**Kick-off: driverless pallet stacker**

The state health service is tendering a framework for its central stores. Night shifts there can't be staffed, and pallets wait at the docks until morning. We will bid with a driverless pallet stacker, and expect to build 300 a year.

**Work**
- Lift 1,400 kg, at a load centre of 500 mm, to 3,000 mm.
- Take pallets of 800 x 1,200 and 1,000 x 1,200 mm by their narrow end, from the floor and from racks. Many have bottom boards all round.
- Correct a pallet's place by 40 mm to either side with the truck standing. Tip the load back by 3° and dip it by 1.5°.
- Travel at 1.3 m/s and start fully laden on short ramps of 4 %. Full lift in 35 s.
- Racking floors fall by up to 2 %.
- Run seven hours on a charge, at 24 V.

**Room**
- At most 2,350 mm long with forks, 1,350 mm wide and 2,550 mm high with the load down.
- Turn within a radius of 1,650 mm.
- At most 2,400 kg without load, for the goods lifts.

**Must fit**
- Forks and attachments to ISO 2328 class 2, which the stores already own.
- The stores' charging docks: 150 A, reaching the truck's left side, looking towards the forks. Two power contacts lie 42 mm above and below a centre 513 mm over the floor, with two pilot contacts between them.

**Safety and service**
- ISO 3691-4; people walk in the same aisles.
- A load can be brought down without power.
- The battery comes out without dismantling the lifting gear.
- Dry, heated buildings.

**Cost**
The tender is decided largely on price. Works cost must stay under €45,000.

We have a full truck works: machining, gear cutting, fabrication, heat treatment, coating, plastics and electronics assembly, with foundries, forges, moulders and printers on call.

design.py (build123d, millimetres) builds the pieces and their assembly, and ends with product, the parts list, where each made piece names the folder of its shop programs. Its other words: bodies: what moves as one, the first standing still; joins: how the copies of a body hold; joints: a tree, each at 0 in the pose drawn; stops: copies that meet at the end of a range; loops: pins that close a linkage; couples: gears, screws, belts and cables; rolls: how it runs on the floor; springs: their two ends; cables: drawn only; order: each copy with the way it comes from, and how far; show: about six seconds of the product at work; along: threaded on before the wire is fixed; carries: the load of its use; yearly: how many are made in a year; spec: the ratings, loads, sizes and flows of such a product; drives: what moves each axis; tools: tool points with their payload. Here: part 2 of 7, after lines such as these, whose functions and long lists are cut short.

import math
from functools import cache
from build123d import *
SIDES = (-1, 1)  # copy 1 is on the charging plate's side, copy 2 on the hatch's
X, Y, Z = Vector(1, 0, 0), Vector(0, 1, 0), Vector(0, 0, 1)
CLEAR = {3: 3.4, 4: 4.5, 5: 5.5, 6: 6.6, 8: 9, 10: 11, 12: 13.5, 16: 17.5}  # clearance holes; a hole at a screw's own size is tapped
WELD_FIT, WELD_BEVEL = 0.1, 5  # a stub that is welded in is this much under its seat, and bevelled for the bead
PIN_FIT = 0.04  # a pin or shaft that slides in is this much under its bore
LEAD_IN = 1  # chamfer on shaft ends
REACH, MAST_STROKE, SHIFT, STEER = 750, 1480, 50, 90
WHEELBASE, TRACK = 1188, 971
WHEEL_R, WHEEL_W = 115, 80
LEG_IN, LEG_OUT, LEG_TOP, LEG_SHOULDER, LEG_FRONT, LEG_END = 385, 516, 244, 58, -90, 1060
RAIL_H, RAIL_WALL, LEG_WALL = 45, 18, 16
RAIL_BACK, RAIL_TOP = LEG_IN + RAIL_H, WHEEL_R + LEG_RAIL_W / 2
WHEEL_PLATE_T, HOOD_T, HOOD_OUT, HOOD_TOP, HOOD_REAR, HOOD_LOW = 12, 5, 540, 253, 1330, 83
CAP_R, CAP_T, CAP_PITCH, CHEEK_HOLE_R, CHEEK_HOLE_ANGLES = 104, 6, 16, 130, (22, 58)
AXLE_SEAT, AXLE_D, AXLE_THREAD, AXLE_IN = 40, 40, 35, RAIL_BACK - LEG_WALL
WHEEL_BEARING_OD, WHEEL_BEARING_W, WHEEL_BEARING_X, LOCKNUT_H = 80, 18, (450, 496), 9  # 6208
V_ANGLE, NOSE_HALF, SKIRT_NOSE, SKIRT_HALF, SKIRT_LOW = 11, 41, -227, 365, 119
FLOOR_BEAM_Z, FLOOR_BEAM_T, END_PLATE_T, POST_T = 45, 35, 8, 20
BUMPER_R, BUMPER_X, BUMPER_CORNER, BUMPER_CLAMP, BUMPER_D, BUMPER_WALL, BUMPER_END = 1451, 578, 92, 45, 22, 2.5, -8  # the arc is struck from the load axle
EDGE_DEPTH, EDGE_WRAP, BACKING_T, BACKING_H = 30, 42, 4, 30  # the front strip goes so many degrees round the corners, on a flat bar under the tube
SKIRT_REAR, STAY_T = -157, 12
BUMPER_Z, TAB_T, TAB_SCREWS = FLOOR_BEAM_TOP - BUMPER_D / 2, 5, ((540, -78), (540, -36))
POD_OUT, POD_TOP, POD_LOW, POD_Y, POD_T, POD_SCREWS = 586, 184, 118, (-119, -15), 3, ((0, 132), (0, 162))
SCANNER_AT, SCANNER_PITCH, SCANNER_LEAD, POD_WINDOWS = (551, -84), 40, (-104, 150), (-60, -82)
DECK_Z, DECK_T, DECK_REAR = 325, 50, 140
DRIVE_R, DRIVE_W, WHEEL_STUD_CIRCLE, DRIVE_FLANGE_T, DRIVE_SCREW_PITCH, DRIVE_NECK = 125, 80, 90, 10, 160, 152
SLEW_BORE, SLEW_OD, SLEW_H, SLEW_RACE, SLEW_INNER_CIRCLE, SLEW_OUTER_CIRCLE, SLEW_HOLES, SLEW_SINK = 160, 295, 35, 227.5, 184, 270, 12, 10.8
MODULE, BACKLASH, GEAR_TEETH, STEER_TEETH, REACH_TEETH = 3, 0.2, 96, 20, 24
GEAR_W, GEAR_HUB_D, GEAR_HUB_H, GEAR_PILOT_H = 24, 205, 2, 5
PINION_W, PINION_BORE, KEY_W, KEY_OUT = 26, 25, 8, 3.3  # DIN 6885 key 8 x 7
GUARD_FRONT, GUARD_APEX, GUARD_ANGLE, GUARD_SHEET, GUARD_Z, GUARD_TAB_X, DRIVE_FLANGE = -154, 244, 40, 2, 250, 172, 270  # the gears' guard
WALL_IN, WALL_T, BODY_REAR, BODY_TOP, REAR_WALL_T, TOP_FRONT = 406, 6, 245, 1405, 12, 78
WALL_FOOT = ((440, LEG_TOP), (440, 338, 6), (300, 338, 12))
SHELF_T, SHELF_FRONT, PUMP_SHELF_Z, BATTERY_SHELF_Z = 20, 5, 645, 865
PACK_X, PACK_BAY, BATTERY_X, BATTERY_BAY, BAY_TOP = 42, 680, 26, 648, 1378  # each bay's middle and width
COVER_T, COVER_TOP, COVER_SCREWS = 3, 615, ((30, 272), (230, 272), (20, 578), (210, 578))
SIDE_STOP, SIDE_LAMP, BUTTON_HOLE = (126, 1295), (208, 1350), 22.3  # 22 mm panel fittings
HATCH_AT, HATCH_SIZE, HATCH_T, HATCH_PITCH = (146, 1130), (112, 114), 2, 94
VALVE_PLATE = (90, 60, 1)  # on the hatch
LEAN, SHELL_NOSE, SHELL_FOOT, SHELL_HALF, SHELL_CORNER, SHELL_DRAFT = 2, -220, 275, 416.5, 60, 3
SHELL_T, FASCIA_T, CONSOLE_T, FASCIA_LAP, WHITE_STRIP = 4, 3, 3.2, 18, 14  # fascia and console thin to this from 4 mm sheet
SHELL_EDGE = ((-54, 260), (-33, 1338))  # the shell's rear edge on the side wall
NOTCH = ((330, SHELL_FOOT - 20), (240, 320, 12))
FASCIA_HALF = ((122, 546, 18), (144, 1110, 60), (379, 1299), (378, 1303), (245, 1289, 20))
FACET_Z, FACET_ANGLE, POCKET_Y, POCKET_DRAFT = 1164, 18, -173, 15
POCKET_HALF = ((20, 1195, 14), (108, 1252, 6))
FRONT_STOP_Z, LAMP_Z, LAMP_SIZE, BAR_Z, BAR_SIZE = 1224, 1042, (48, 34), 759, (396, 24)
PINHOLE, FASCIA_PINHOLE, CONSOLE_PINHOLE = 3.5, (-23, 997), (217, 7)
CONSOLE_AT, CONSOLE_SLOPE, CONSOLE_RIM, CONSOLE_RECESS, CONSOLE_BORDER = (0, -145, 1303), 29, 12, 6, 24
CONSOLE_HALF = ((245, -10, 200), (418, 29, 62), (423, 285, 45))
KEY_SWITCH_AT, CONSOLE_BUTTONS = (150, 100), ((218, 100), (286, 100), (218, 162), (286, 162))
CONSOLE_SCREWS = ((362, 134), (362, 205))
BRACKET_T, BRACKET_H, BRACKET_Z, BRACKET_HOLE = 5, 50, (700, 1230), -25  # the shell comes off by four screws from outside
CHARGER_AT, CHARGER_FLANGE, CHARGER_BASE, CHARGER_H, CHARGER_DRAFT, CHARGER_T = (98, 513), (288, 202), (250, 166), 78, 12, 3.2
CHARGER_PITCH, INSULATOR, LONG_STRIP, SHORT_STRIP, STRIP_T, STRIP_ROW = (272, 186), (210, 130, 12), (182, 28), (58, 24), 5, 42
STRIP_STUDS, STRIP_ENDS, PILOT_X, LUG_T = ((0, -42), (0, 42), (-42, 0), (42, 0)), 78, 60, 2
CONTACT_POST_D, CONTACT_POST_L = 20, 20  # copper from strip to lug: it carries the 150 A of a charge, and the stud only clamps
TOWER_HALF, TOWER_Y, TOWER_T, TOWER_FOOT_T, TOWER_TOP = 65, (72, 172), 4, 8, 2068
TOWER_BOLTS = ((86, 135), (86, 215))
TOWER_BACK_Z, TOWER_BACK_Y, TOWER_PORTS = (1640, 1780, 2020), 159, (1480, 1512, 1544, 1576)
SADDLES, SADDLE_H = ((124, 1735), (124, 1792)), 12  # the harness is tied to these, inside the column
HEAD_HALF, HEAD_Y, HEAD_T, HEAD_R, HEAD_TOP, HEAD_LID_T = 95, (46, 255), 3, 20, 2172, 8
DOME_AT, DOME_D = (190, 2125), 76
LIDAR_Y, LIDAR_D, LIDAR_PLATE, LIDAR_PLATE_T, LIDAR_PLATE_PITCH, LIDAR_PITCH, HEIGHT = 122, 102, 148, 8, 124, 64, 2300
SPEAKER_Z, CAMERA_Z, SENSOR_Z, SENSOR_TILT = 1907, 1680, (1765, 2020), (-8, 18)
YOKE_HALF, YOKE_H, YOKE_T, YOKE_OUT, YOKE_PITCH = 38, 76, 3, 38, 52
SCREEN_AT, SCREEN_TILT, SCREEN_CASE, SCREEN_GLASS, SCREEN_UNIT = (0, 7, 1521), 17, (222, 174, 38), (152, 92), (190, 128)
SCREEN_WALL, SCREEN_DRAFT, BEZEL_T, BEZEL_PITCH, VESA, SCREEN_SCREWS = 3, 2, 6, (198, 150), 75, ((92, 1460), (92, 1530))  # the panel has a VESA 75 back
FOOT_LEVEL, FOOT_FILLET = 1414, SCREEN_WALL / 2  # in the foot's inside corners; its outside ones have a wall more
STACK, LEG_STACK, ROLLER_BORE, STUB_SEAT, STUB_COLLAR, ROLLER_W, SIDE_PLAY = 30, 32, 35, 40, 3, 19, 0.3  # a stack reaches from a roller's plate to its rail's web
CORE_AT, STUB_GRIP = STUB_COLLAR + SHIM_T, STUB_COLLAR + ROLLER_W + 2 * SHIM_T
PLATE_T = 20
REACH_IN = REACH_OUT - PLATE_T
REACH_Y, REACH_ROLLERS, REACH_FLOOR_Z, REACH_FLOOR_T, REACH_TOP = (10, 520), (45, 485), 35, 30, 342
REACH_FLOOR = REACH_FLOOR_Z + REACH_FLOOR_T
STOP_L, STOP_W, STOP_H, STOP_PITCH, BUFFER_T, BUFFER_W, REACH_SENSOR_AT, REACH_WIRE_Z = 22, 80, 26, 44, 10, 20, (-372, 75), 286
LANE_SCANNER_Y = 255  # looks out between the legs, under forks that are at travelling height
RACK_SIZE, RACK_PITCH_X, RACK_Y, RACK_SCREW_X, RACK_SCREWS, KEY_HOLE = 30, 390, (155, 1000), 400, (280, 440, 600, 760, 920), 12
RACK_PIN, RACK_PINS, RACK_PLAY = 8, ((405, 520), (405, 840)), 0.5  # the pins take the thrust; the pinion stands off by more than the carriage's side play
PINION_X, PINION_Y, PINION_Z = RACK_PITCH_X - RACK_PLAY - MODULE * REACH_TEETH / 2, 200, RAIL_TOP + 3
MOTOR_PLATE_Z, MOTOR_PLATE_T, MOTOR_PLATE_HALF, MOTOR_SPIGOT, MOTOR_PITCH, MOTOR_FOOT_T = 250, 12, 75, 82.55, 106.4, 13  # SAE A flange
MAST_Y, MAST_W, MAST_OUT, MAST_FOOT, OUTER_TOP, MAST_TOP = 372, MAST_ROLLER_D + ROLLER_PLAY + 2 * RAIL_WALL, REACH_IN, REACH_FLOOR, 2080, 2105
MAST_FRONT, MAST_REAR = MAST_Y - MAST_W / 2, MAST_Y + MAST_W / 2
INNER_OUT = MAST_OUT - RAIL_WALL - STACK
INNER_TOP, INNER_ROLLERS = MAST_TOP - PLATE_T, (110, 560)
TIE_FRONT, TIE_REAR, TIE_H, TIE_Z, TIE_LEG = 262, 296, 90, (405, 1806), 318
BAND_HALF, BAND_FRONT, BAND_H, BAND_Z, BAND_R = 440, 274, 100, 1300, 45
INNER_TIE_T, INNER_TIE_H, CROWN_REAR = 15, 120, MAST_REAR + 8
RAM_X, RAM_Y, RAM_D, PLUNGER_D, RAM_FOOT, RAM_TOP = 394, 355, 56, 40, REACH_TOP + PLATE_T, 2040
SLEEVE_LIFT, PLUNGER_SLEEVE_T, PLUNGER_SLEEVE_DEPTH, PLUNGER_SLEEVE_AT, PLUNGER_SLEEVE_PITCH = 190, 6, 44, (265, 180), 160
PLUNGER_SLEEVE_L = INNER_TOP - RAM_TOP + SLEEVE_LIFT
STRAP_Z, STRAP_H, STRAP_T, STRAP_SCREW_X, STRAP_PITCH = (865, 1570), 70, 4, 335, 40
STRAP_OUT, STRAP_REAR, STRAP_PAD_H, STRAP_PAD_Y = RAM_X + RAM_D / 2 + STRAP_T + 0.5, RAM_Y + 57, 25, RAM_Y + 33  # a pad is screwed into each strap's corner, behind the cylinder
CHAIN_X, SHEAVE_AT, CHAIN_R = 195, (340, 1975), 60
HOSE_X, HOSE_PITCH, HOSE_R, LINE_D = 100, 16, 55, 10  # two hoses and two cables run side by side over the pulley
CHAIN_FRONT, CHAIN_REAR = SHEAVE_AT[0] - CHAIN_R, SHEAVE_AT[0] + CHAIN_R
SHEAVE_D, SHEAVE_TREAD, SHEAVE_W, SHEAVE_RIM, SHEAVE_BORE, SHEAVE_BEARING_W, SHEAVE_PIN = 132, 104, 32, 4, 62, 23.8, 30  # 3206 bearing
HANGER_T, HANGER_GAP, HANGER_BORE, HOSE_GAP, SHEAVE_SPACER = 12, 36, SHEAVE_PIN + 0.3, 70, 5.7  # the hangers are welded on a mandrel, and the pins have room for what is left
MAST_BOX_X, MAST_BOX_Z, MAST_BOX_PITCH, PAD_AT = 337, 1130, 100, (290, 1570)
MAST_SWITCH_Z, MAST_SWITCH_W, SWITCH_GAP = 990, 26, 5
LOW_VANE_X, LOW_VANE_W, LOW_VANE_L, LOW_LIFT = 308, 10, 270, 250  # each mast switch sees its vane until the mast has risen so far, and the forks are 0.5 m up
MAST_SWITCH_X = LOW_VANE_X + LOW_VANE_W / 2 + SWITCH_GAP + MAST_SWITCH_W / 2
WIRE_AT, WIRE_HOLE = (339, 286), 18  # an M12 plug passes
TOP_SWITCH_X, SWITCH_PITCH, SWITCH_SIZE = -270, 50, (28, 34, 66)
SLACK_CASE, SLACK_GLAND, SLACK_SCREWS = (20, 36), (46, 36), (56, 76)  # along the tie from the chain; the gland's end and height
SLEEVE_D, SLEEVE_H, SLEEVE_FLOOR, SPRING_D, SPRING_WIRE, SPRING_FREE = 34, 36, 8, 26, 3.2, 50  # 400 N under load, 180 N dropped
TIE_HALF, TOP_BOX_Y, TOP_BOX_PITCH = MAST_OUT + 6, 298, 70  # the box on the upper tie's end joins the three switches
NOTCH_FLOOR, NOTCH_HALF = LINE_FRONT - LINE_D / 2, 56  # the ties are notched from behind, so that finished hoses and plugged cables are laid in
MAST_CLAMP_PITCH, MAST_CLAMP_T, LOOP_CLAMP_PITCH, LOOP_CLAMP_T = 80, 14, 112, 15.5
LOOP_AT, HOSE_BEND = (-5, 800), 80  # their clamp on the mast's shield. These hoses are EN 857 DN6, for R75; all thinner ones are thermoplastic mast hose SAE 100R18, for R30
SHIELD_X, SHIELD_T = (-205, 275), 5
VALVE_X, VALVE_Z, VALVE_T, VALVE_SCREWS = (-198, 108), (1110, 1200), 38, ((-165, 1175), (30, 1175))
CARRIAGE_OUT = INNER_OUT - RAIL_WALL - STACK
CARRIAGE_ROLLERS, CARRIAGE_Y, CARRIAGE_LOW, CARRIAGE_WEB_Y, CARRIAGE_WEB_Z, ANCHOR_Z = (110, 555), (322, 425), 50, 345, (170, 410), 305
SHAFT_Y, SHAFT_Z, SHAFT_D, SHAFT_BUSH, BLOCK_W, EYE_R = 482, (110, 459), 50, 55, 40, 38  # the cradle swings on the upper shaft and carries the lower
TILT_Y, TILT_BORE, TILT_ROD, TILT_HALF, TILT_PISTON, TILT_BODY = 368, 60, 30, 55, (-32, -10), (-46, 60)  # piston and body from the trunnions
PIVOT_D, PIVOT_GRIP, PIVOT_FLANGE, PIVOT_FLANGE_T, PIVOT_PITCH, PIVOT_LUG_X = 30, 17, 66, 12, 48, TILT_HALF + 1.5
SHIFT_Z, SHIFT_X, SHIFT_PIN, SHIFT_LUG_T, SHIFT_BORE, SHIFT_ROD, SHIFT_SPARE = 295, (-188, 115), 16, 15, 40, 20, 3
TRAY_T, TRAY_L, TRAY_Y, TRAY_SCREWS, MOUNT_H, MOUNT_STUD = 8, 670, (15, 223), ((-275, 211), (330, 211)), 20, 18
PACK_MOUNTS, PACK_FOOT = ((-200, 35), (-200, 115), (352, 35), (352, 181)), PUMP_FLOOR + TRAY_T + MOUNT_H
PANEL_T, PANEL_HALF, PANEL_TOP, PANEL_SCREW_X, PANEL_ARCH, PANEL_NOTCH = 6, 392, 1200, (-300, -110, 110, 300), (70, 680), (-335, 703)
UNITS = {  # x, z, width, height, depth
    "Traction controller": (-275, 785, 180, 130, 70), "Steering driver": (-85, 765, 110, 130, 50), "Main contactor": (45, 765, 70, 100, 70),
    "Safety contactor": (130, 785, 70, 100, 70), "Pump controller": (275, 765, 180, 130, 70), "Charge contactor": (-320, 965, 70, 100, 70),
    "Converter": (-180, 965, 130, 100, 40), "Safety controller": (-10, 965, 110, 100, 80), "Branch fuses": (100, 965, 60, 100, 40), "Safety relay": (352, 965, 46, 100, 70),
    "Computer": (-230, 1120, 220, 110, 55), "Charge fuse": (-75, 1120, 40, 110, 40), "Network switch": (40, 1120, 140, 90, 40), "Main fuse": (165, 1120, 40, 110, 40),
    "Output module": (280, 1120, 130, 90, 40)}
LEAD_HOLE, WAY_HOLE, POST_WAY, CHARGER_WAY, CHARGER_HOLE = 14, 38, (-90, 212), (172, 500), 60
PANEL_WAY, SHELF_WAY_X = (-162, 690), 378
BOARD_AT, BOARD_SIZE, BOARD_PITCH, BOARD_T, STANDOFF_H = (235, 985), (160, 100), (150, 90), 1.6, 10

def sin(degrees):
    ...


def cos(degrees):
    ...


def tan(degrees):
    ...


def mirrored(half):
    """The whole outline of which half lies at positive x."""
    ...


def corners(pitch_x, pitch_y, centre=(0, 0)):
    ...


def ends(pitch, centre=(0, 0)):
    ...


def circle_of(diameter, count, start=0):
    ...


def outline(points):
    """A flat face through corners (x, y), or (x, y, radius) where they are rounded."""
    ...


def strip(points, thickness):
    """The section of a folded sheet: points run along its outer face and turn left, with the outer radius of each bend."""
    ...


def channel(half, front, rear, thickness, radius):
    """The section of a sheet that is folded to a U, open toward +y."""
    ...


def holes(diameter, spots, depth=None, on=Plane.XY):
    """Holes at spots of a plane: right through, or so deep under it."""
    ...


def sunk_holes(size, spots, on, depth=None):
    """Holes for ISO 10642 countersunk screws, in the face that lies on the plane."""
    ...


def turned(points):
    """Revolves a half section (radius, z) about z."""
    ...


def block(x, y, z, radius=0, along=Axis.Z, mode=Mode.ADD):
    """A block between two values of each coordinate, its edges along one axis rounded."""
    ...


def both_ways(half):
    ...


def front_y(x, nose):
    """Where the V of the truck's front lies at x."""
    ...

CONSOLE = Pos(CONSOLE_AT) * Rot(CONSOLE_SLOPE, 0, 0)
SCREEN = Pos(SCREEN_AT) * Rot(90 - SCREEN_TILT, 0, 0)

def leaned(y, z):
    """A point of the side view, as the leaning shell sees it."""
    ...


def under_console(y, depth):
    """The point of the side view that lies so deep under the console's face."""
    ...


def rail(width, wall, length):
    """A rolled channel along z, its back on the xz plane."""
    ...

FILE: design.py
def make_pack_tray():
    with BuildPart() as tray:  # takes the power pack on its mounts at the bench, and slides in on the shelf
        block((PACK_X - TRAY_L / 2, PACK_X + TRAY_L / 2), TRAY_Y, (0, TRAY_T), 10)
        sunk_holes(8, [(-x, y) for x, y in PACK_MOUNTS], Plane((0, 0, 0), -X, -Z))
        holes(CLEAR[8], TRAY_SCREWS)
    return tray.part


def tower_way():
    block(both_ways(45), (TOWER_Y[0] + 24, TOWER_Y[1] - 14), both_ways(50), 12, mode=Mode.SUBTRACT)


def make_top_plate():
    with BuildPart() as plate:
        extrude(outline(mirrored([(WALL_IN, TOP_FRONT), (WALL_IN, BODY_REAR)])), amount=REAR_WALL_T)
        tower_way()
        holes(8, mirrored(TOWER_BOLTS))
        holes(4, mirrored(ends(PLUNGER_SLEEVE_PITCH, PLUNGER_SLEEVE_AT)))
    return plate.part


def make_console_ledge():
    x, (first, last) = CONSOLE_SCREWS[0][0], (CONSOLE_SCREWS[0][1], CONSOLE_SCREWS[1][1])
    with BuildPart() as ledge:
        extrude(outline([(x - 14, first - 14, 6), (WALL_IN, first - 14), (WALL_IN, last + 14), (x - 14, last + 14, 6)]), amount=REAR_WALL_T)
        holes(5, CONSOLE_SCREWS)
    return ledge.part


def lower_cover():
    with BuildPart() as cover:
        extrude(outline([(SHELL_EDGE[0][0] + 3, LEG_TOP + 1), (WALL_FOOT[0][0], LEG_TOP + 1), *WALL_FOOT[1:], (BODY_REAR, COVER_TOP, 8), (SHELL_EDGE[0][0] + 8, COVER_TOP, 4)]), amount=COVER_T)
        holes(CLEAR[6], COVER_SCREWS)
    return cover.part


def make_right_cover():
    return lower_cover()


def make_left_cover():
    with BuildPart() as cover:
        add(lower_cover())
        holes(CLEAR[4], corners(*CHARGER_PITCH, CHARGER_AT))
        holes(CHARGER_HOLE, [CHARGER_WAY])  # for the charging leads
    return cover.part


def make_hatch():
    with BuildPart() as hatch:
        with BuildSketch():
            RectangleRounded(*HATCH_SIZE, 6)
        extrude(amount=HATCH_T)
        holes(CLEAR[4], [(0, s * HATCH_PITCH / 2) for s in SIDES])
    return hatch.part


def make_valve_plate():
    with BuildPart() as plate:  # printed; it calls for the plunger sleeves
        with BuildSketch():
            RectangleRounded(*VALVE_PLATE[:2], 4)
        extrude(amount=VALVE_PLATE[2])
    return plate.part


def make_plunger_sleeve():
    half = PLUNGER_D / 2 + 1 + PLUNGER_SLEEVE_T
    with BuildPart() as sleeve:  # in use it stands on the lift barrel, under the crown plate
        extrude(channel(half, 0, PLUNGER_SLEEVE_DEPTH, PLUNGER_SLEEVE_T, 2 * PLUNGER_SLEEVE_T), amount=PLUNGER_SLEEVE_L / 2, both=True)
        holes(CLEAR[4], [(0, s * PLUNGER_SLEEVE_PITCH / 2) for s in SIDES], on=Plane.XZ)
    return sleeve.part


def make_shell_bracket():
    nose = SHELL_NOSE + SHELL_T / cos(V_ANGLE)
    with BuildPart() as bracket:  # bonded into the shell's corner
        extrude(strip([(300, front_y(300, nose)), (WALL_IN, front_y(WALL_IN, nose), SHELL_CORNER), (WALL_IN, BRACKET_HOLE + 14)], BRACKET_T), amount=BRACKET_H / 2, both=True)
        holes(5, [(BRACKET_HOLE, 0)], on=Plane.YZ)
    return bracket.part


def bumper_turn():
    """Half the angle of the bumper's front arc."""
    span = BUMPER_R - BUMPER_CORNER
    return math.degrees(math.asin((BUMPER_X - BUMPER_CORNER) / math.hypot(span, BUMPER_CLAMP)) - math.atan(BUMPER_CLAMP / span))


def bumper_path(wrap=None):
    """The bumper's centre line, from its left end round the front to its right; with wrap, only so many degrees into each corner."""
    turn = bumper_turn()
    bow = Vector(BUMPER_R * sin(turn), WHEELBASE - BUMPER_R * cos(turn))
    corner = bow + Vector(cos(turn), sin(turn)) * BUMPER_CLAMP  # a short straight for the bender's clamp
    last = turn + wrap if wrap else 90
    side, end = corner + Vector(sin(last) - sin(turn), cos(turn) - cos(last)) * BUMPER_CORNER, Vector(BUMPER_X, BUMPER_END)
    left = lambda spot: Vector(-spot.X, spot.Y)
    with BuildLine() as path:
        if not wrap:
            Line(left(end), left(side))
        RadiusArc(left(side), left(corner), -BUMPER_CORNER)
        Line(left(corner), left(bow))
        RadiusArc(left(bow), bow, -BUMPER_R)
        Line(bow, corner)
        RadiusArc(corner, side, -BUMPER_CORNER)
        if not wrap:
            Line(side, end)
    return path.wire()


def along_the_edge(points):
    """Sweeps a section (outward, up) along the bumper's front, round its centre line."""
    path = bumper_path(EDGE_WRAP)
    start = Plane(path @ 0, (path % 0).cross(Z), -(path % 0))
    sweep(start * outline(points), path)


def make_strip_backing():
    top = -BUMPER_D / 2
    with BuildPart() as bar:  # welded under the tube; the strip is squeezed against it
        along_the_edge(mirrored([(BACKING_T / 2, top - BACKING_H), (BACKING_T / 2, top)]))
    return bar.part


def make_bumper_tube():
    path = bumper_path()
    with BuildPart() as tube:
        with BuildSketch(Plane((-BUMPER_X, BUMPER_END, 0), X, -Y)):
            Circle(BUMPER_D / 2)
            Circle(BUMPER_D / 2 - BUMPER_WALL, mode=Mode.SUBTRACT)
        sweep(path=path)
    return tube.part


def make_bumper_tab():
    (x, first), (_, last) = TAB_SCREWS
    with BuildPart() as tab:
        extrude(outline([(x - 14, first - 14, 4), (BUMPER_X + 2, first - 14), (BUMPER_X + 2, last + 14), (x - 14, last + 14, 4)]), amount=TAB_T)
        holes(CLEAR[6], TAB_SCREWS)
    return tab.part


def make_bumper_stay():
    """Lies along a radius of the bumper's arc, behind the tube and the strip's backing, and carries them when someone steps on the tube."""
    face, low = NOSE_HALF * sin(V_ANGLE) + (WHEELBASE - SKIRT_NOSE) * cos(V_ANGLE) - BUMPER_R, FLOOR_BEAM_Z - 8
    back = -BACKING_T / 2 - 0.6
    with BuildPart() as stay:
        with BuildSketch():
            add(outline([(face - 20, low, 3), (back, low, 3), (back, BUMPER_Z - 5), (-16, BUMPER_Z - 5), (face, FLOOR_BEAM_Z + 9), (face, FLOOR_BEAM_Z), (face - 20, FLOOR_BEAM_Z)]))
            with Locations((0, BUMPER_Z)):
                Circle(BUMPER_D / 2 + 0.6, mode=Mode.SUBTRACT)
        extrude(amount=STAY_T / 2, both=True)
    return stay.part


def scanner_pod(side):
    section = strip([(POD_OUT, POD_LOW), (POD_OUT, POD_TOP, 2 * POD_T), (LEG_OUT, POD_TOP, 2 * POD_T), (LEG_OUT, POD_LOW)], POD_T)
    with BuildPart() as pod:
        extrude(Plane.XZ.offset(-POD_Y[1]) * section, amount=POD_Y[1] - POD_Y[0])
        block((LEG_OUT, LEG_OUT + POD_T), (POD_Y[1], POD_SCREWS[0][0] + 12), (POD_LOW, POD_SCREWS[1][1] + 11))
        holes(CLEAR[5], POD_SCREWS, on=Plane.YZ)
        holes(LEAD_HOLE, [SCANNER_LEAD], POD_T, Plane.YZ.offset(LEG_OUT + POD_T))
        for y in POD_WINDOWS:
            block((POD_OUT - POD_T, POD_OUT), (y - 6, y + 6), (140, 162), 3, Axis.X, Mode.SUBTRACT)  # they show the scanner's lamps
        holes(CLEAR[4], [(SCANNER_AT[0], SCANNER_AT[1] + s * SCANNER_PITCH / 2) for s in SIDES])
        if side < 0:
            mirror(about=Plane.YZ, mode=Mode.REPLACE)
    return pod.part


def make_left_pod():
    return scanner_pod(-1)


def make_right_pod():
    return scanner_pod(1)


def make_insulator():
    with BuildPart() as plate:
        with BuildSketch():
            RectangleRounded(*INSULATOR[:2], 10)
        extrude(amount=INSULATOR[2])
        holes(CONTACT_POST_D + 0.5, STRIP_STUDS[:2])
        holes(CLEAR[6], STRIP_STUDS[2:])
        holes(5, mirrored([(STRIP_ENDS, row * STRIP_ROW) for row in (-1, 0, 1)]))
    return plate.part


def contact_strip(size, stud, screws):
    with BuildPart() as contact:
        with BuildSketch():
            RectangleRounded(*size, 8)
        extrude(amount=STRIP_T)
        sunk_holes(6, [(stud, 0)], Plane.XY.offset(STRIP_T))
        sunk_holes(5, [(x, 0) for x in screws], Plane.XY.offset(STRIP_T))
    return contact.part


def make_power_strip():
    return contact_strip(LONG_STRIP, 0, both_ways(STRIP_ENDS))


def make_pilot_strip():
    return contact_strip(SHORT_STRIP, STRIP_STUDS[3][0] - PILOT_X, [STRIP_ENDS - PILOT_X])


def make_contact_post():
    with BuildPart() as post:
        turned([(CLEAR[6] / 2, 0), (CONTACT_POST_D / 2, 0), (CONTACT_POST_D / 2, CONTACT_POST_L), (CLEAR[6] / 2, CONTACT_POST_L)])
    return post.part


def make_electrical_panel():
    low = PUMP_SHELF_Z - 1
    arch = [(-PANEL_ARCH[0], low, 8), (-PANEL_ARCH[0], PANEL_ARCH[1], 12), (*PANEL_ARCH, 12), (PANEL_ARCH[0], low, 8)]  # the traction motor's leads swing through it
    notch = [(-PANEL_HALF, PANEL_NOTCH[1], 8), (*PANEL_NOTCH, 8), (PANEL_NOTCH[0], low, 8)]  # for the leads to the mast, the charging plate and the reach sensor
    with BuildPart() as panel:  # also the motor controllers' heat sink
        extrude(outline([*notch, *arch, (PANEL_HALF, low, 8), (PANEL_HALF, PANEL_TOP, 8), (-PANEL_HALF, PANEL_TOP, 8)]), amount=PANEL_T)
        holes(CLEAR[6], [(x, z + SHELF_T / 2) for x in PANEL_SCREW_X for z in (PUMP_SHELF_Z, BATTERY_SHELF_Z)])
        holes(5, [(x + u, z + v) for x, z, width, height, _ in UNITS.values() for u, v in unit_holes(width, height)])
        holes(3, corners(*BOARD_PITCH, BOARD_AT))
        holes(WAY_HOLE, [PANEL_WAY])
    return panel.part


def make_valve_board():
    with BuildPart() as board:
        with BuildSketch():
            Rectangle(*BOARD_SIZE)
        extrude(amount=BOARD_T)
        holes(3.2, corners(*BOARD_PITCH))
    return board.part


# ---------------------------------------------------------------- Load wheels, steering gear and reach gearing

def make_wheel_axle():
    seat, journal, collar = (AXLE_SEAT - WELD_FIT) / 2, AXLE_D / 2, LEG_WALL + WHEEL_PLATE_T
    shoulder, relief, end = WHEEL_BEARING_X[0] - AXLE_IN, WHEEL_BEARING_X[1] + WHEEL_BEARING_W - 1 - AXLE_IN, HOOD_OUT - CAP_T - AXLE_IN
    thread = AXLE_THREAD / 2  # M35 x 1.5 for a KMK 7 locknut
    with BuildPart() as axle:  # welded at both ends of its seat: round the collar, and in the bevel, which is ground flush for the rollers
        turned([(0, 0.5), (seat - WELD_BEVEL, 0.5), (seat, 0.5 + WELD_BEVEL), (seat, collar), (27, collar), (27, shoulder), (journal, shoulder), (journal, relief - LEAD_IN), (journal - LEAD_IN, relief),
                (thread - 1.25, relief), (thread - 1.25, relief + 3), (thread, relief + 3), (thread, end - 1.25), (thread - 1.25, end), (0, end)])
        holes(6, [(s * CAP_PITCH / 2, 0) for s in SIDES], 15, Plane.XY.offset(end))
    return axle.part


def make_bearing_spacer():
    length = WHEEL_BEARING_X[1] - WHEEL_BEARING_X[0] - WHEEL_BEARING_W
    with BuildPart() as spacer:
        turned([(AXLE_D / 2 + 0.15, 0), (25, 0), (25, length), (AXLE_D / 2 + 0.15, length)])
    return spacer.part


def make_wheel_cap():
    with BuildPart() as cap:
        with BuildSketch():
            Circle(CAP_R)
        extrude(amount=CAP_T)
        sunk_holes(6, [(s * CAP_PITCH / 2, 0) for s in SIDES], Plane.XY.offset(CAP_T))
    return cap.part


def toothed(teeth):
    """A spur gear's outline, 20 degree involute, with a tooth on +x."""
    pitch = MODULE * teeth / 2
    base, root, tip = pitch * cos(20), pitch - 1.25 * MODULE, pitch + MODULE
    involute = lambda r: math.degrees(math.sqrt(max(r * r / base**2 - 1, 0)) - math.acos(min(base / r, 1)))
    half = lambda r: math.degrees((math.pi * MODULE - BACKLASH) / 4 / pitch) + involute(pitch) - involute(r)
    radii, edges = [max(base, root) + (tip - max(base, root)) * k / 4 for k in range(5)], []
    for k in range(teeth):
        spot = lambda r, side, turn=360 * k / teeth: (r * cos(turn + side * half(r)), r * sin(turn + side * half(r)))
        edges += [Edge.make_spline([Vector(spot(r, side)) for r in radii]) for side in SIDES]
        edges += [Edge.make_line(spot(root, side), spot(base, side)) for side in SIDES if root < base]
        edges.append(Edge.make_three_point_arc(spot(tip, -1), spot(tip, 0), spot(tip, 1)))
        edges.append(Edge.make_three_point_arc(spot(root, 1), spot(root, 0, 360 * (k + 0.5) / teeth), spot(root, -1, 360 * (k + 1) / teeth)))
    return Face(Wire(edges))


def make_steering_gear():
    hub, pilot = GEAR_W + GEAR_HUB_H, (SLEW_BORE - PIN_FIT) / 2
    with BuildPart() as gear:
        extrude(toothed(GEAR_TEETH), amount=GEAR_W, dir=Z)
        turned([(0, GEAR_W), (GEAR_HUB_D / 2, GEAR_W), (GEAR_HUB_D / 2, hub), (pilot, hub), (pilot, hub + GEAR_PILOT_H - LEAD_IN), (pilot - LEAD_IN, hub + GEAR_PILOT_H), (0, hub + GEAR_PILOT_H)])
        holes(DRIVE_NECK, [(0, 0)])
        sunk_holes(10, circle_of(SLEW_INNER_CIRCLE, SLEW_HOLES), Plane((0, 0, 0), -X, -Z))
        holes(12, corners(DRIVE_SCREW_PITCH, DRIVE_SCREW_PITCH))
    return gear.part


def pinion(teeth):
    with BuildPart() as gear:
        extrude(toothed(teeth), amount=PINION_W, dir=Z)
        holes(PINION_BORE, [(0, 0)])
        block((0, PINION_BORE / 2 + KEY_OUT), both_ways(KEY_W / 2), (0, PINION_W), mode=Mode.SUBTRACT)
    return gear.part


def make_steering_pinion():
    return pinion(STEER_TEETH)


def make_reach_pinion():
    return pinion(REACH_TEETH)


def make_pinion_washer():
    with BuildPart() as washer:
        with BuildSketch():
            Circle(18)
        extrude(amount=-3)
        holes(CLEAR[8], [(0, 0)])
    return washer.part


def guard_line():
    """The plan of the gears' guard from its seam at the front: round the gear, round the pinion, and back."""
    corner = (GUARD_APEX - GUARD_FRONT) * tan(GUARD_ANGLE)
    return [(0.5, GUARD_FRONT), (corner, GUARD_FRONT, 152), (0, GUARD_APEX, 45), (-corner, GUARD_FRONT, 152), (-0.5, GUARD_FRONT)]


def make_guard_band():
    with BuildPart() as band:
        extrude(strip(guard_line(), GUARD_SHEET), amount=DECK_Z - GUARD_Z)
    return band.part


def make_guard_floor():
    with BuildPart() as floor:
        extrude(outline(guard_line()[1:-1]), amount=GUARD_SHEET)
        holes(DRIVE_FLANGE + 6, [(0, 0)])
    return floor.part


def make_guard_tab():
    with BuildPart() as tab:
        with BuildSketch():
            add(outline([(GUARD_TAB_X - 20, -16), (GUARD_TAB_X + 10, -16, 6), (GUARD_TAB_X + 10, 16, 6), (GUARD_TAB_X - 20, 16)]))
            add(outline(guard_line()[1:-1]), mode=Mode.SUBTRACT)
        extrude(amount=TAB_T)
        holes(CLEAR[6], [(GUARD_TAB_X, 0)])
    return tab.part


def rack_gaps():
    pitch = math.pi * MODULE
    return [PINION_Y + k * pitch for k in range(-4, round(REACH / pitch) + 5)]


def make_rack():
    tip, floor, half = RACK_PITCH_X - MODULE, RACK_PITCH_X + 1.25 * MODULE, (math.pi * MODULE + BACKLASH) / 4
    flank = lambda x: half + (RACK_PITCH_X - x) * tan(20)
    teeth = [(x, y + side * flank(x)) for y in rack_gaps() for x, side in ((tip, -1), (floor, -1), (floor, 1), (tip, 1))]
    with BuildPart() as rack:
        extrude(outline([(tip, RACK_Y[0]), *teeth, (tip, RACK_Y[1]), (tip + RACK_SIZE, RACK_Y[1]), (tip + RACK_SIZE, RACK_Y[0])]), amount=RACK_SIZE)
        holes(CLEAR[6], [(RACK_SCREW_X, y) for y in RACK_SCREWS])
        holes(RACK_PIN, RACK_PINS)
    return rack.part


def make_reach_stop():
    with BuildPart() as stop:
        block(both_ways(STOP_L / 2), both_ways(STOP_W / 2), (0, STOP_H))
        sunk_holes(8, [(0, s * STOP_PITCH / 2) for s in SIDES], Plane.XY.offset(STOP_H))
    return stop.part

def make_reach_buffer():
    with BuildPart() as pad:
        with BuildSketch():
            RectangleRounded(STOP_W, BUFFER_W, 2)
        extrude(amount=BUFFER_T)
    return pad.part


# ---------------------------------------------------------------- Sensor tower and screen

def make_tower_column():
    front, left = Plane.XZ.offset(-TOWER_Y[0]), Plane.YZ.offset(-TOWER_HALF + TOWER_T)
    with BuildPart() as column:
        extrude(Plane.XY.offset(BODY_TOP + TOWER_FOOT_T) * channel(TOWER_HALF, *TOWER_Y, TOWER_T, 10), amount=TOWER_TOP - BODY_TOP - TOWER_FOOT_T)
        holes(BUTTON_HOLE, [(0, SPEAKER_Z), (0, CAMERA_Z), (0, SCREEN_AT[2])], on=front)
        holes(LEAD_HOLE, [(0, z) for z in SENSOR_Z], on=front)
        holes(4, [(0, z + s * YOKE_PITCH / 2) for z in SENSOR_Z for s in SIDES], on=front)
        holes(4, SCREEN_SCREWS, on=left)
        holes(BUTTON_HOLE, [(TOWER_BACK_Y - 24, z) for z in TOWER_PORTS], TOWER_T, left)
        holes(CLEAR[4], [(TOWER_BACK_Y, z) for z in TOWER_BACK_Z], on=left)
        holes(CLEAR[4], SADDLES, TOWER_T, left)
    return column.part


def make_tower_back():
    half = TOWER_HALF - TOWER_T
    section = strip([(half, TOWER_BACK_Y - 7), (half, TOWER_Y[1], 2 * TOWER_T), (-half, TOWER_Y[1], 2 * TOWER_T), (-half, TOWER_BACK_Y - 7)], TOWER_T)
    with BuildPart() as back:
        extrude(Plane.XY.offset(BODY_TOP + TOWER_FOOT_T + 1) * section, amount=TOWER_TOP - BODY_TOP - TOWER_FOOT_T - 2)
        holes(4, [(TOWER_BACK_Y, z) for z in TOWER_BACK_Z], on=Plane.YZ)
    return back.part


def make_tower_foot():
    (x, first), (_, last) = TOWER_BOLTS
    with BuildPart() as foot:
        extrude(outline(mirrored([(TOWER_HALF + 3, TOWER_Y[0] - 2, 6), (TOWER_HALF + 3, first - 20, 4), (x + 19, first - 20, 6), (x + 19, last + 20, 6)])), amount=TOWER_FOOT_T)
        tower_way()
        holes(CLEAR[8], mirrored(TOWER_BOLTS))
    return foot.part


def make_head_shell():
    with BuildPart() as head:
        extrude(Plane.XY.offset(TOWER_TOP) * channel(HEAD_HALF, *HEAD_Y, HEAD_T, HEAD_R), amount=HEAD_TOP - TOWER_TOP)
        holes(BUTTON_HOLE, [DOME_AT], on=Plane.YZ)
    return head.part


def head_plate():
    """What the head's floor and lid have."""
    with BuildPart() as plate:
        extrude(outline(mirrored([(HEAD_HALF - HEAD_T, HEAD_Y[0] + HEAD_T, HEAD_R - HEAD_T + 1), (HEAD_HALF - HEAD_T, HEAD_Y[1])])), amount=HEAD_LID_T)
        holes(4, [(0, HEAD_LID_T / 2)], 10, Plane((0, HEAD_Y[1], 0), -X, Y))
    return plate.part


def make_head_floor():
    with BuildPart() as plate:
        add(head_plate())
        tower_way()
    return plate.part


def make_head_lid():
    with BuildPart() as plate:
        add(head_plate())
        holes(LIDAR_D + 6, [(0, LIDAR_Y)])
        holes(5, corners(LIDAR_PLATE_PITCH, LIDAR_PLATE_PITCH, (0, LIDAR_Y)))
    return plate.part


def make_head_back():
    with BuildPart() as back:
        extrude(outline(mirrored([(HEAD_HALF, TOWER_TOP - 3, 3), (HEAD_HALF, HEAD_TOP + 3, 3)])), amount=HEAD_T)
        holes(CLEAR[4], [(0, TOWER_TOP + HEAD_LID_T / 2), (0, HEAD_TOP - HEAD_LID_T / 2)])
    return back.part


def make_lidar_plate():
    with BuildPart() as plate:
        with BuildSketch():
            RectangleRounded(LIDAR_PLATE, LIDAR_PLATE, 12)
        extrude(amount=LIDAR_PLATE_T)
        holes(24, [(0, 0)])
        holes(CLEAR[5], corners(LIDAR_PITCH, LIDAR_PITCH)[::3])
        sunk_holes(5, corners(LIDAR_PLATE_PITCH, LIDAR_PLATE_PITCH), Plane.XY.offset(LIDAR_PLATE_T))
    return plate.part


def make_sensor_yoke():
    with BuildPart() as yoke:
        extrude(channel(YOKE_HALF, 0, YOKE_OUT + 16, YOKE_T, 2 * YOKE_T), amount=YOKE_H / 2, both=True)
        ear = [(-1, -YOKE_H / 2), (16, -YOKE_H / 2), (YOKE_OUT + 15, -14, 12), (YOKE_OUT + 15, 14, 12), (16, YOKE_H / 2), (-1, YOKE_H / 2)]
        extrude(Plane.YZ * outline(ear), amount=YOKE_HALF + 1, both=True, mode=Mode.INTERSECT)
        holes(CLEAR[5], [(YOKE_OUT, 0)], on=Plane.YZ)
        holes(CLEAR[4], [(0, s * YOKE_PITCH / 2) for s in SIDES], on=Plane.XZ)
        holes(LEAD_HOLE, [(0, 0)], on=Plane.XZ)
    return yoke.part


def make_screen_bracket():
    back, half = SCREEN * Pos(0, 0, -SCREEN_CASE[2]) * Rot(-90, 0, 0), TOWER_HALF + SCREEN_WALL + 0.1
    with BuildPart() as bracket:
        extrude(back * channel(half, 0, 90, SCREEN_WALL, 2 * SCREEN_WALL), amount=VESA / 2 + 14, both=True)
        split(bisect_by=Plane.XZ.offset(-SCREEN_SCREWS[0][0] - 14), keep=Keep.TOP)
        holes(CLEAR[4], SCREEN_SCREWS, on=Plane.YZ)
        holes(CLEAR[4], corners(VESA, VESA), on=Plane(SCREEN))
        holes(44, [(0, 0)], on=Plane(SCREEN))
    return bracket.part


def screen_tray(inside, height):
    """The form of the screen's case and bezel, so far inside their outer face. Both stand on their common rim."""
    with BuildPart() as tray:
        with BuildSketch():
            RectangleRounded(SCREEN_CASE[0] - 2 * inside, SCREEN_CASE[1] - 2 * inside, 14 - inside)
        extrude(amount=height - inside, taper=SCREEN_DRAFT)
        fillet(tray.faces().sort_by(Axis.Z)[-1].edges(), 4 - inside)
    return tray.part


def make_screen_case():
    depth = SCREEN_CASE[2] - BEZEL_T
    with BuildPart() as case:
        add(screen_tray(0, depth))
        add(screen_tray(SCREEN_WALL, depth), mode=Mode.SUBTRACT)
        with BuildSketch():
            with Locations(*corners(*BEZEL_PITCH)):
                Circle(4)
        extrude(amount=depth - 1, taper=-0.75)
        with BuildSketch():
            with Locations(*corners(*BEZEL_PITCH)):
                Circle(1.8)
        extrude(amount=depth - SCREEN_WALL, taper=0.6, mode=Mode.SUBTRACT)
        holes(CLEAR[4], corners(VESA, VESA))
        holes(44, [(0, 0)])
    return case.part


def bezel_outside():
    with BuildPart() as outside:
        add(screen_tray(0, BEZEL_T))
        holes(8.8, corners(*BEZEL_PITCH), BEZEL_T / 2, Plane.XY.offset(BEZEL_T))
    return outside.part


def make_screen_bezel():
    with BuildPart() as bezel:
        add(bezel_outside())
        add(screen_tray(SCREEN_WALL, BEZEL_T), mode=Mode.SUBTRACT)
        with BuildSketch():
            with Locations(*corners(*BEZEL_PITCH)):
                Circle(6.2)
        extrude(amount=BEZEL_T - SCREEN_WALL, taper=-SCREEN_DRAFT)
        block(both_ways(SCREEN_GLASS[0] / 2), both_ways(SCREEN_GLASS[1] / 2), (0, BEZEL_T), 3, mode=Mode.SUBTRACT)
        holes(CLEAR[4], corners(*BEZEL_PITCH))
    return bezel.part


def foot_body(inside):
    """The plinth under the screen, so far inside its outer face."""
    with BuildPart() as foot:
        for width, depth, middle, top, height in ((210, 68, 28, FOOT_LEVEL, 60), (144, 46, 27, FOOT_LEVEL + 11, 11)):
            with BuildSketch(Plane.XY.offset(top - inside)):
                with Locations((0, middle)):
                    RectangleRounded(width - 2 * inside, depth - 2 * inside, 12 - inside)
            extrude(amount=-height, taper=-SCREEN_DRAFT)
        levels = lambda: foot.faces().filter_by(Plane.XY).sort_by(Axis.Z)[1:]
        fillet([edge for level in levels() for edge in level.outer_wire().edges()], FOOT_FILLET + SCREEN_WALL - inside)
        fillet(levels()[0].inner_wires()[0].edges(), FOOT_FILLET + inside)
        split(bisect_by=Plane(CONSOLE).offset(-CONSOLE_RECESS), keep=Keep.TOP)
    return foot.part


def make_screen_foot():
    with BuildPart() as foot:
        add(foot_body(0))
        add(foot_body(SCREEN_WALL), mode=Mode.SUBTRACT)
    return foot.part

# ---------------------------------------------------------------- Covers of ABS sheet: fascia, console and charger box are vacuum formed

def shell_plan(out):
    """The plan of the front shell, so far outside its outer face."""
    nose = SHELL_NOSE - out / cos(V_ANGLE)
    side = SHELL_HALF + out - (LEG_FRONT - front_y(SHELL_HALF, nose)) * tan(SHELL_DRAFT)
    crease = (NOSE_HALF + out * tan(V_ANGLE / 2), SHELL_NOSE - out, 20 + out)
    corner = (side, front_y(side, nose), SHELL_CORNER + out)
    return mirrored([crease, corner, (side + (70 - corner[1]) * tan(SHELL_DRAFT), 70)])


@cache
def shell_body(out):
    with BuildPart() as body:
        extrude(Plane.XY.offset(SHELL_FOOT - 60) * outline(shell_plan(out)), amount=BODY_TOP - SHELL_FOOT + 160)
    return body.part


def shell_window():
    """The opening under the fascia, which laps over its edge."""
    foot, neck, tip = FASCIA_HALF[:3]
    return mirrored([(foot[0] - FASCIA_LAP, foot[1] + FASCIA_LAP / 2, 12), (neck[0] - FASCIA_LAP, neck[1] + 9, neck[2] + FASCIA_LAP), (tip[0] - 28, tip[1], 12), (tip[0] - 28, BODY_TOP + 60)])


def shell_side():
    """The shell as seen from the side: its rear edge, the narrow strip along the console, and its top."""
    top, low = CONSOLE_RIM + 0.5, CONSOLE_RIM + WHITE_STRIP
    edge = [SHELL_EDGE[0], under_console(SHELL_EDGE[1][0], low), under_console(90, low), under_console(83, top), under_console(-230, top), (-260, SHELL_EDGE[0][1])]
    return [(*leaned(*p), 10) if k == 1 else leaned(*p) for k, p in enumerate(edge)]


def make_front_shell():
    with BuildPart() as trim:
        extrude(Plane.YZ * outline(shell_side()), amount=500, both=True)
        block(both_ways(500), both_ways(300), (0, SHELL_FOOT), mode=Mode.SUBTRACT)
        extrude(Plane.XZ * outline(shell_window()), amount=300, mode=Mode.SUBTRACT)
        extrude(Plane.XZ * outline(mirrored(NOTCH)), amount=300, mode=Mode.SUBTRACT)
    skin = Shell([face for side in shell_body(0).faces().sort_by(Axis.Z)[1:-1].sort_by(Axis.Y)[:-1] for face in (side & trim.part).faces()])
    with BuildPart() as shell:
        add(Solid.thicken(skin, -SHELL_T))
    return shell.part


@cache
def fascia_body(out):
    """The fascia's form, so far outside its inner face: the shell's V, a facet at the top and the stop button's pocket."""
    facet = Plane((0, SHELL_NOSE - FASCIA_T, FACET_Z), X, (0, -cos(FACET_ANGLE), sin(FACET_ANGLE))).offset(out - FASCIA_T)
    floor = Plane.XZ.offset(-POCKET_Y - FASCIA_T + out)
    with BuildSketch(floor) as pocket:
        add(outline(mirrored(POCKET_HALF)))
        if out < FASCIA_T:
            offset(amount=(FASCIA_T - out) * tan(45 - POCKET_DRAFT / 2))
    with BuildPart() as punch:
        extrude(pocket.sketch, amount=60, taper=-POCKET_DRAFT)
        fillet(punch.faces().sort_by(Axis.Y)[-1].edges(), 4 + FASCIA_T - out)
    with BuildPart() as body:
        add(shell_body(out))
        split(bisect_by=facet, keep=Keep.BOTTOM)
        add(punch.part, mode=Mode.SUBTRACT)
        fillet(next(f for f in body.faces() if f.inner_wires()).inner_wires()[0].edges(), 4 + out)
    return body.part


def light_pegs(size):
    return [s * (size[0] / 2 - 10) for s in SIDES]


def make_fascia():
    with BuildPart() as fascia:
        add(fascia_body(FASCIA_T))
        add(fascia_body(0), mode=Mode.SUBTRACT)
        extrude(Plane.XZ.offset(100) * outline(mirrored(FASCIA_HALF)), amount=200, mode=Mode.INTERSECT)
        holes(CLEAR[5], [(0, z + peg) for z, size in ((LAMP_Z, LAMP_SIZE), (BAR_Z, BAR_SIZE)) for peg in light_pegs(size)], on=Plane.XZ)  # under the lights, for their pegs and leads
        holes(8, [(0, LAMP_Z), (0, BAR_Z)], on=Plane.XZ)
        holes(BUTTON_HOLE, [(0, FRONT_STOP_Z)], on=Plane.XZ)
        holes(PINHOLE, [FASCIA_PINHOLE], on=Plane.XZ)
    return fascia.part


@cache
def console_body(inside, skirt=CONSOLE_RIM):
    """The console's form, so far inside its outer face: a drafted rim round a shallow tray."""
    draft, slope, foot = 10, 55, skirt - CONSOLE_RIM
    with BuildSketch(Plane.XY.offset(-skirt)) as plan:
        add(outline(mirrored(CONSOLE_HALF)))
        if inside or foot:
            offset(amount=foot * tan(draft) - inside / cos(draft))
    with BuildSketch(Plane.XY.offset(-CONSOLE_RECESS - inside)) as tray:
        add(outline(mirrored(CONSOLE_HALF)))
        offset(amount=inside * tan((90 - slope) / 2) - CONSOLE_BORDER - CONSOLE_RECESS * tan(slope))
    with BuildPart() as body:
        extrude(plan.sketch, amount=skirt - inside, taper=draft)
        fillet(body.faces().sort_by(Axis.Z)[-1].edges(), 8 - inside)
        extrude(tray.sketch, amount=CONSOLE_RECESS + 1, taper=-slope, mode=Mode.SUBTRACT)
        levels = body.faces().filter_by(Plane.XY).sort_by(Axis.Z)
        fillet(levels[-1].inner_wires()[0].edges(), 8 - inside)
        fillet(body.faces().filter_by(Plane.XY).sort_by(Axis.Z)[1].edges(), 5 + inside)
    return body.part


def console_notch():
    front = (TOWER_Y[0] - CONSOLE_AT[1] - 8) / cos(CONSOLE_SLOPE)
    return mirrored([(TOWER_HALF + 5, front, 6), (TOWER_HALF + 5, front + 80)])


def make_console():
    with BuildPart() as console:
        add(console_body(0))
        add(console_body(CONSOLE_T, CONSOLE_RIM + 2), mode=Mode.SUBTRACT)
        extrude(outline(console_notch()), amount=30, both=True, mode=Mode.SUBTRACT)
        holes(BUTTON_HOLE, [KEY_SWITCH_AT, *CONSOLE_BUTTONS])
        holes(CLEAR[5], mirrored(CONSOLE_SCREWS))
        holes(PINHOLE, [CONSOLE_PINHOLE])
    return console.part


@cache
def charger_body(out, margin=0):
    """The charger box's form, so far outside its inner face, on a slab."""
    grow = out * tan(45 - CHARGER_DRAFT / 2)
    with BuildPart() as body:
        with BuildSketch(Plane.XY.offset(out)):
            RectangleRounded(CHARGER_BASE[0] + 2 * grow, CHARGER_BASE[1] + 2 * grow, 24 + grow)
        extrude(amount=CHARGER_H - CHARGER_T, taper=CHARGER_DRAFT)
        fillet(body.faces().sort_by(Axis.Z)[-1].edges(), 4 + out)
        block(both_ways(CHARGER_FLANGE[0] / 2 + margin), both_ways(CHARGER_FLANGE[1] / 2 + margin), (-10, out))
        fillet(body.faces().filter_by(Plane.XY).sort_by(Axis.Z)[1].inner_wires()[0].edges(), 4 + CHARGER_T - out)
    return body.part


def make_charger_box():
    with BuildPart() as box:
        add(charger_body(CHARGER_T))
        add(charger_body(0, 20), mode=Mode.SUBTRACT)
        holes(CLEAR[4], corners(*CHARGER_PITCH))
        holes(CONTACT_POST_D + 4, STRIP_STUDS[:2])  # the posts pass without touching
        holes(CLEAR[6], STRIP_STUDS[2:])
    return box.part


# ---------------------------------------------------------------- Reach carriage, welded to the outer mast, and pins

def make_roller_stub():
    seat, journal, back = (STUB_SEAT - WELD_FIT) / 2, (ROLLER_BORE - PIN_FIT / 2) / 2, 0.5 - RAIL_WALL
    root, slot, edge, bevel = CIRCLIPS[ROLLER_BORE][1] / 2, STUB_GRIP + CIRCLIPS[ROLLER_BORE][0] + 0.1, 3, WELD_BEVEL
    with BuildPart() as stub:  # welded into its plate from the back, in the bevel, and ground flush
        turned([(0, back), (seat - bevel, back), (seat, back + bevel), (seat, 0), (23, 0), (23, STUB_COLLAR), (journal, STUB_COLLAR), (journal, STUB_GRIP),
                (root, STUB_GRIP), (root, slot), (journal, slot), (journal, slot + edge - 0.5), (journal - 0.5, slot + edge), (0, slot + edge)])
    return stub.part


def make_reach_side():
    low, top = REACH_FLOOR_Z + 10, RAIL_TOP - 22
    with BuildPart() as plate:  # rises along the outer rail's back, takes the mast's moment to the rollers, and carries the lift cylinder's bracket on its top edge
        extrude(outline([(REACH_Y[0], low, 5), (REACH_Y[1], low, 5), (REACH_Y[1], top, 30), (MAST_REAR + 14, REACH_TOP, 20), (MAST_FRONT - 14, REACH_TOP, 10), (MAST_FRONT - 26, top, 20),
                         (REACH_Y[0], top, 5)]), amount=PLATE_T)
        holes(STUB_SEAT, [(roller, WHEEL_R) for roller in REACH_ROLLERS])
    return plate.part


def make_reach_floor():
    front, rear, bay = 100, MAST_REAR + 12, CARRIAGE_OUT + 4
    with BuildPart() as plate:  # all four rails stand on it, and the fork carriage comes down into its bay
        extrude(outline(mirrored([(150, 165, 40), (205, front, 20), (REACH_IN, front), (REACH_IN, rear), (bay, rear, 4), (bay, CARRIAGE_Y[0] - 6, 4)])), amount=REACH_FLOOR_T)
        holes(CLEAR[4], [(0, LANE_SCANNER_Y + s * SCANNER_PITCH / 2) for s in SIDES])
    return plate.part


def lug(thickness, rise, hole, eye, foot):
    """A lug that stands on y = -rise, with its hole at the origin."""
    with BuildPart() as plate:
        with BuildSketch():
            add(outline([(-foot, -rise), (foot, -rise), (eye, 0), (-eye, 0)]))
            Circle(eye)
        extrude(amount=thickness / 2, both=True)
        holes(hole, [(0, 0)])
    return plate.part


def make_pivot_lug():
    with BuildPart() as plate:
        add(lug(PLATE_T, SHAFT_Z[0] - CARRIAGE_LOW - PLATE_T, PIVOT_D, 35, 40))
        holes(8, [(s * PIVOT_PITCH / 2, 0) for s in SIDES])
    return plate.part


def make_pivot_pin():
    radius, length = (PIVOT_D - PIN_FIT) / 2, PLATE_T + PIVOT_LUG_X - TILT_HALF + PIVOT_GRIP
    with BuildPart() as pin:
        turned([(0, -PIVOT_FLANGE_T), (PIVOT_FLANGE / 2 - 0.5, -PIVOT_FLANGE_T), (PIVOT_FLANGE / 2, 0.5 - PIVOT_FLANGE_T), (PIVOT_FLANGE / 2, 0), (radius, 0), (radius, length - LEAD_IN), (radius - LEAD_IN, length), (0, length)])
        holes(CLEAR[8], [(s * PIVOT_PITCH / 2, 0) for s in SIDES])
    return pin.part


def headed_pin(diameter, grip):
    """A pin with a head under z = 0 and a circlip groove after its grip."""
    (thickness, groove, _), radius, head = CIRCLIPS[diameter], (diameter - PIN_FIT) / 2, diameter / 2 + 4
    slot, end = grip + thickness + 0.1, grip + thickness + 4.1
    with BuildPart() as pin:
        turned([(0, -5), (head - 0.5, -5), (head, -4.5), (head, 0), (radius, 0), (radius, grip), (groove / 2, grip), (groove / 2, slot), (radius, slot), (radius, end - LEAD_IN), (radius - LEAD_IN, end), (0, end)])
    return pin.part


SHIFT_FORK = SHIFT_LUG_T + 17  # over the cylinder's fork ends
SHEAVE_SPAN = HANGER_GAP + 2 * HANGER_T
LONG_PIN_X = (HOSE_X - HOSE_GAP / 2 - HANGER_T, CHAIN_X + SHEAVE_SPAN / 2)
PIN_PLAY = 1


def make_shift_pin():
    return headed_pin(SHIFT_PIN, SHIFT_FORK + PIN_PLAY)


def make_short_sheave_pin():
    return headed_pin(SHEAVE_PIN, SHEAVE_SPAN + PIN_PLAY)


def make_long_sheave_pin():
    return headed_pin(SHEAVE_PIN, LONG_PIN_X[1] - LONG_PIN_X[0] + PIN_PLAY)


def make_motor_post():
    with BuildPart() as post:
        extrude(outline([(PINION_X - 56, REACH_FLOOR), (REACH_IN, REACH_FLOOR), (REACH_IN, MOTOR_PLATE_Z), (PINION_X - 56, MOTOR_PLATE_Z)]), amount=MOTOR_PLATE_T)
    return post.part


def make_motor_plate():
    with BuildPart() as plate:
        extrude(outline([(-58, -MOTOR_PLATE_HALF - 6, 5), (20, -MOTOR_PLATE_HALF - 6, 10), (50, -40, 20), (50, 40, 20), (20, MOTOR_PLATE_HALF + 6, 10), (-58, MOTOR_PLATE_HALF + 6, 5)]), amount=MOTOR_PLATE_T)
        holes(MOTOR_SPIGOT, [(0, 0)])
        holes(12, [(0, s * MOTOR_PITCH / 2) for s in SIDES])
    return plate.part


# ---------------------------------------------------------------- Mast

def outer_rail(side):
    front = Plane((-side * MAST_W / 2, 0, -MAST_FOOT), side * Y, -side * X)
    flange = lambda x, z: (side * (MAST_OUT - x), -z)
    with BuildPart() as mast:
        rail(MAST_W, RAIL_WALL, OUTER_TOP - MAST_FOOT)
        holes(6, [flange(STRAP_SCREW_X, z + s * STRAP_PITCH / 2) for z in STRAP_Z for s in SIDES], 13, front)
        holes(5, [flange(x, z + s * MAST_BOX_PITCH / 2) for x, z in ((MAST_BOX_X, MAST_BOX_Z), (MAST_SWITCH_X, MAST_SWITCH_Z)) for s in SIDES], 12, front)
    return mast.part


def make_left_outer_rail():
    return outer_rail(-1)


def make_right_outer_rail():
    return outer_rail(1)


def make_inner_rail():
    with BuildPart() as mast:
        rail(MAST_W, RAIL_WALL, INNER_TOP - MAST_FOOT)
        holes(STUB_SEAT, [(0, z - MAST_FOOT) for z in INNER_ROLLERS], on=Plane.XZ)
    return mast.part


def line_notch(height):
    """The open way for the lines in the back of a tie, with the threads for their clamp."""
    block((HOSE_X - NOTCH_HALF, HOSE_X + NOTCH_HALF), (NOTCH_FLOOR, TIE_REAR + 10), (0, height), 4, mode=Mode.SUBTRACT)
    holes(4, ends(MAST_CLAMP_PITCH, (-HOSE_X, height / 2)), 11, Plane((0, NOTCH_FLOOR, 0), -X, Y))


def make_mast_tie():
    with BuildPart() as tie:  # the lower one lies upside down
        extrude(outline(mirrored([(TIE_HALF, TIE_FRONT, 24), (TIE_HALF, MAST_FRONT), (TIE_LEG, MAST_FRONT), (TIE_LEG, TIE_REAR, 6)])), amount=TIE_H)
        holes(CLEAR[16], mirrored([(CHAIN_X, CHAIN_FRONT)]))
        line_notch(TIE_H)
        holes(WIRE_HOLE, mirrored([WIRE_AT]))
        holes(5, ends(SWITCH_PITCH, (TOP_SWITCH_X, CHAIN_FRONT)) + [(s * CHAIN_X + x, CHAIN_FRONT) for s in SIDES for x in SLACK_SCREWS], 12, Plane.XY.offset(TIE_H))
        holes(5, [(TOP_BOX_Y, (TIE_H + s * TOP_BOX_PITCH) / 2) for s in SIDES], 12, Plane.YZ.offset(TIE_HALF))
    return tie.part


def make_mast_band():
    gap, inner = RAM_D / 2 + 1.5, MAST_OUT + 1.5
    pocket = [(inner, MAST_REAR), (inner, RAM_Y + gap), (RAM_X + gap, RAM_Y + gap, gap), (RAM_X + gap, RAM_Y - gap, gap), (inner, RAM_Y - gap), (inner, MAST_FRONT)]
    with BuildPart() as band:  # ties the outer rails and steadies the lift cylinders
        extrude(outline(mirrored([(BAND_HALF, BAND_FRONT - 8, BAND_R), (BAND_HALF, MAST_REAR, 6), *pocket, (TIE_LEG, MAST_FRONT), (TIE_LEG, TIE_REAR, 6)])), amount=BAND_H)
        line_notch(BAND_H)
        holes(WIRE_HOLE, mirrored([WIRE_AT]))
    return band.part


def make_hose_shield():
    with BuildPart() as shield:  # carries the valve block, and closes the mast's window behind the lines so that none meets the rising inner tie
        block(SHIELD_X, (TIE_Z[0] + TIE_H, BAND_Z), (0, SHIELD_T))
        holes(6, VALVE_SCREWS)
        holes(4, ends(LOOP_CLAMP_PITCH, LOOP_AT))
    return shield.part


def make_ram_bracket():
    with BuildPart() as bracket:  # lies on the reach side and is welded to it at both ends; beside the barrel its bead on the rail has a leg of 4
        extrude(outline([(MAST_OUT - RAM_X, -34), (33, -34, 26), (33, 34, 26), (MAST_OUT - RAM_X, 34)]), amount=PLATE_T)
        holes(CLEAR[12], [(0, 0)])
    return bracket.part


def ram_strap():
    front = MAST_FRONT - STRAP_T
    return strip([(STRAP_SCREW_X - 14, front), (STRAP_OUT, front, 6 * STRAP_T), (STRAP_OUT, STRAP_REAR, 3 * STRAP_T), (MAST_OUT + 6, STRAP_REAR)], STRAP_T)


def make_ram_strap():
    section = ram_strap()
    with BuildPart() as strap:
        extrude(section, amount=STRAP_H / 2, both=True)
        holes(CLEAR[6], [(STRAP_SCREW_X, s * STRAP_PITCH / 2) for s in SIDES], on=Plane.XZ)
        holes(CLEAR[6], [(STRAP_PAD_Y, 0)], on=Plane.YZ)
    return strap.part


def make_strap_pad():
    out, rear = STRAP_OUT - STRAP_T, STRAP_REAR - STRAP_T - 0.3
    with BuildPart() as pad:
        extrude(outline([(RAM_X, RAM_Y + 16), (out, RAM_Y + 16), (out, rear, 2 * STRAP_T + 1), (RAM_X, rear)]), amount=STRAP_PAD_H / 2, both=True)
        holes(RAM_D + 1, [(RAM_X, RAM_Y)])
        holes(6, [(STRAP_PAD_Y, 0)], 16, Plane.YZ.offset(out))
    return pad.part


def make_inner_tie():
    with BuildPart() as tie:
        extrude(outline(mirrored([(INNER_OUT - 10, MAST_FOOT + 10, 5), (INNER_OUT - 10, MAST_FOOT + 10 + INNER_TIE_H, 5)])), amount=INNER_TIE_T)
    return tie.part


def make_switch_vane():
    with BuildPart() as vane:  # the left one stands before the top switch at full stroke
        with BuildSketch():
            RectangleRounded(30, 80, 4)
        extrude(amount=INNER_TIE_T)
        holes(CLEAR[8], [(0, -10)])
    return vane.part


def make_low_vane():
    with BuildPart() as vane:
        block(both_ways(LOW_VANE_W / 2), both_ways(INNER_TIE_T / 2), (0, LOW_VANE_L))
    return vane.part


def make_anchor_sleeve():
    bore, hole, outside = SPRING_D / 2 + 0.5, CLEAR[16] / 2, SLEEVE_D / 2
    with BuildPart() as sleeve:  # holds the anchor's spring; under load its rim bears on the tie
        turned([(hole, 0), (outside - LEAD_IN, 0), (outside, LEAD_IN), (outside, SLEEVE_H), (bore, SLEEVE_H), (bore, SLEEVE_FLOOR), (hole, SLEEVE_FLOOR)])
    return sleeve.part


def make_anchor_spring():
    return ring(SPRING_D - 2 * SPRING_WIRE, SPRING_D, 0, SLEEVE_H - SLEEVE_FLOOR)
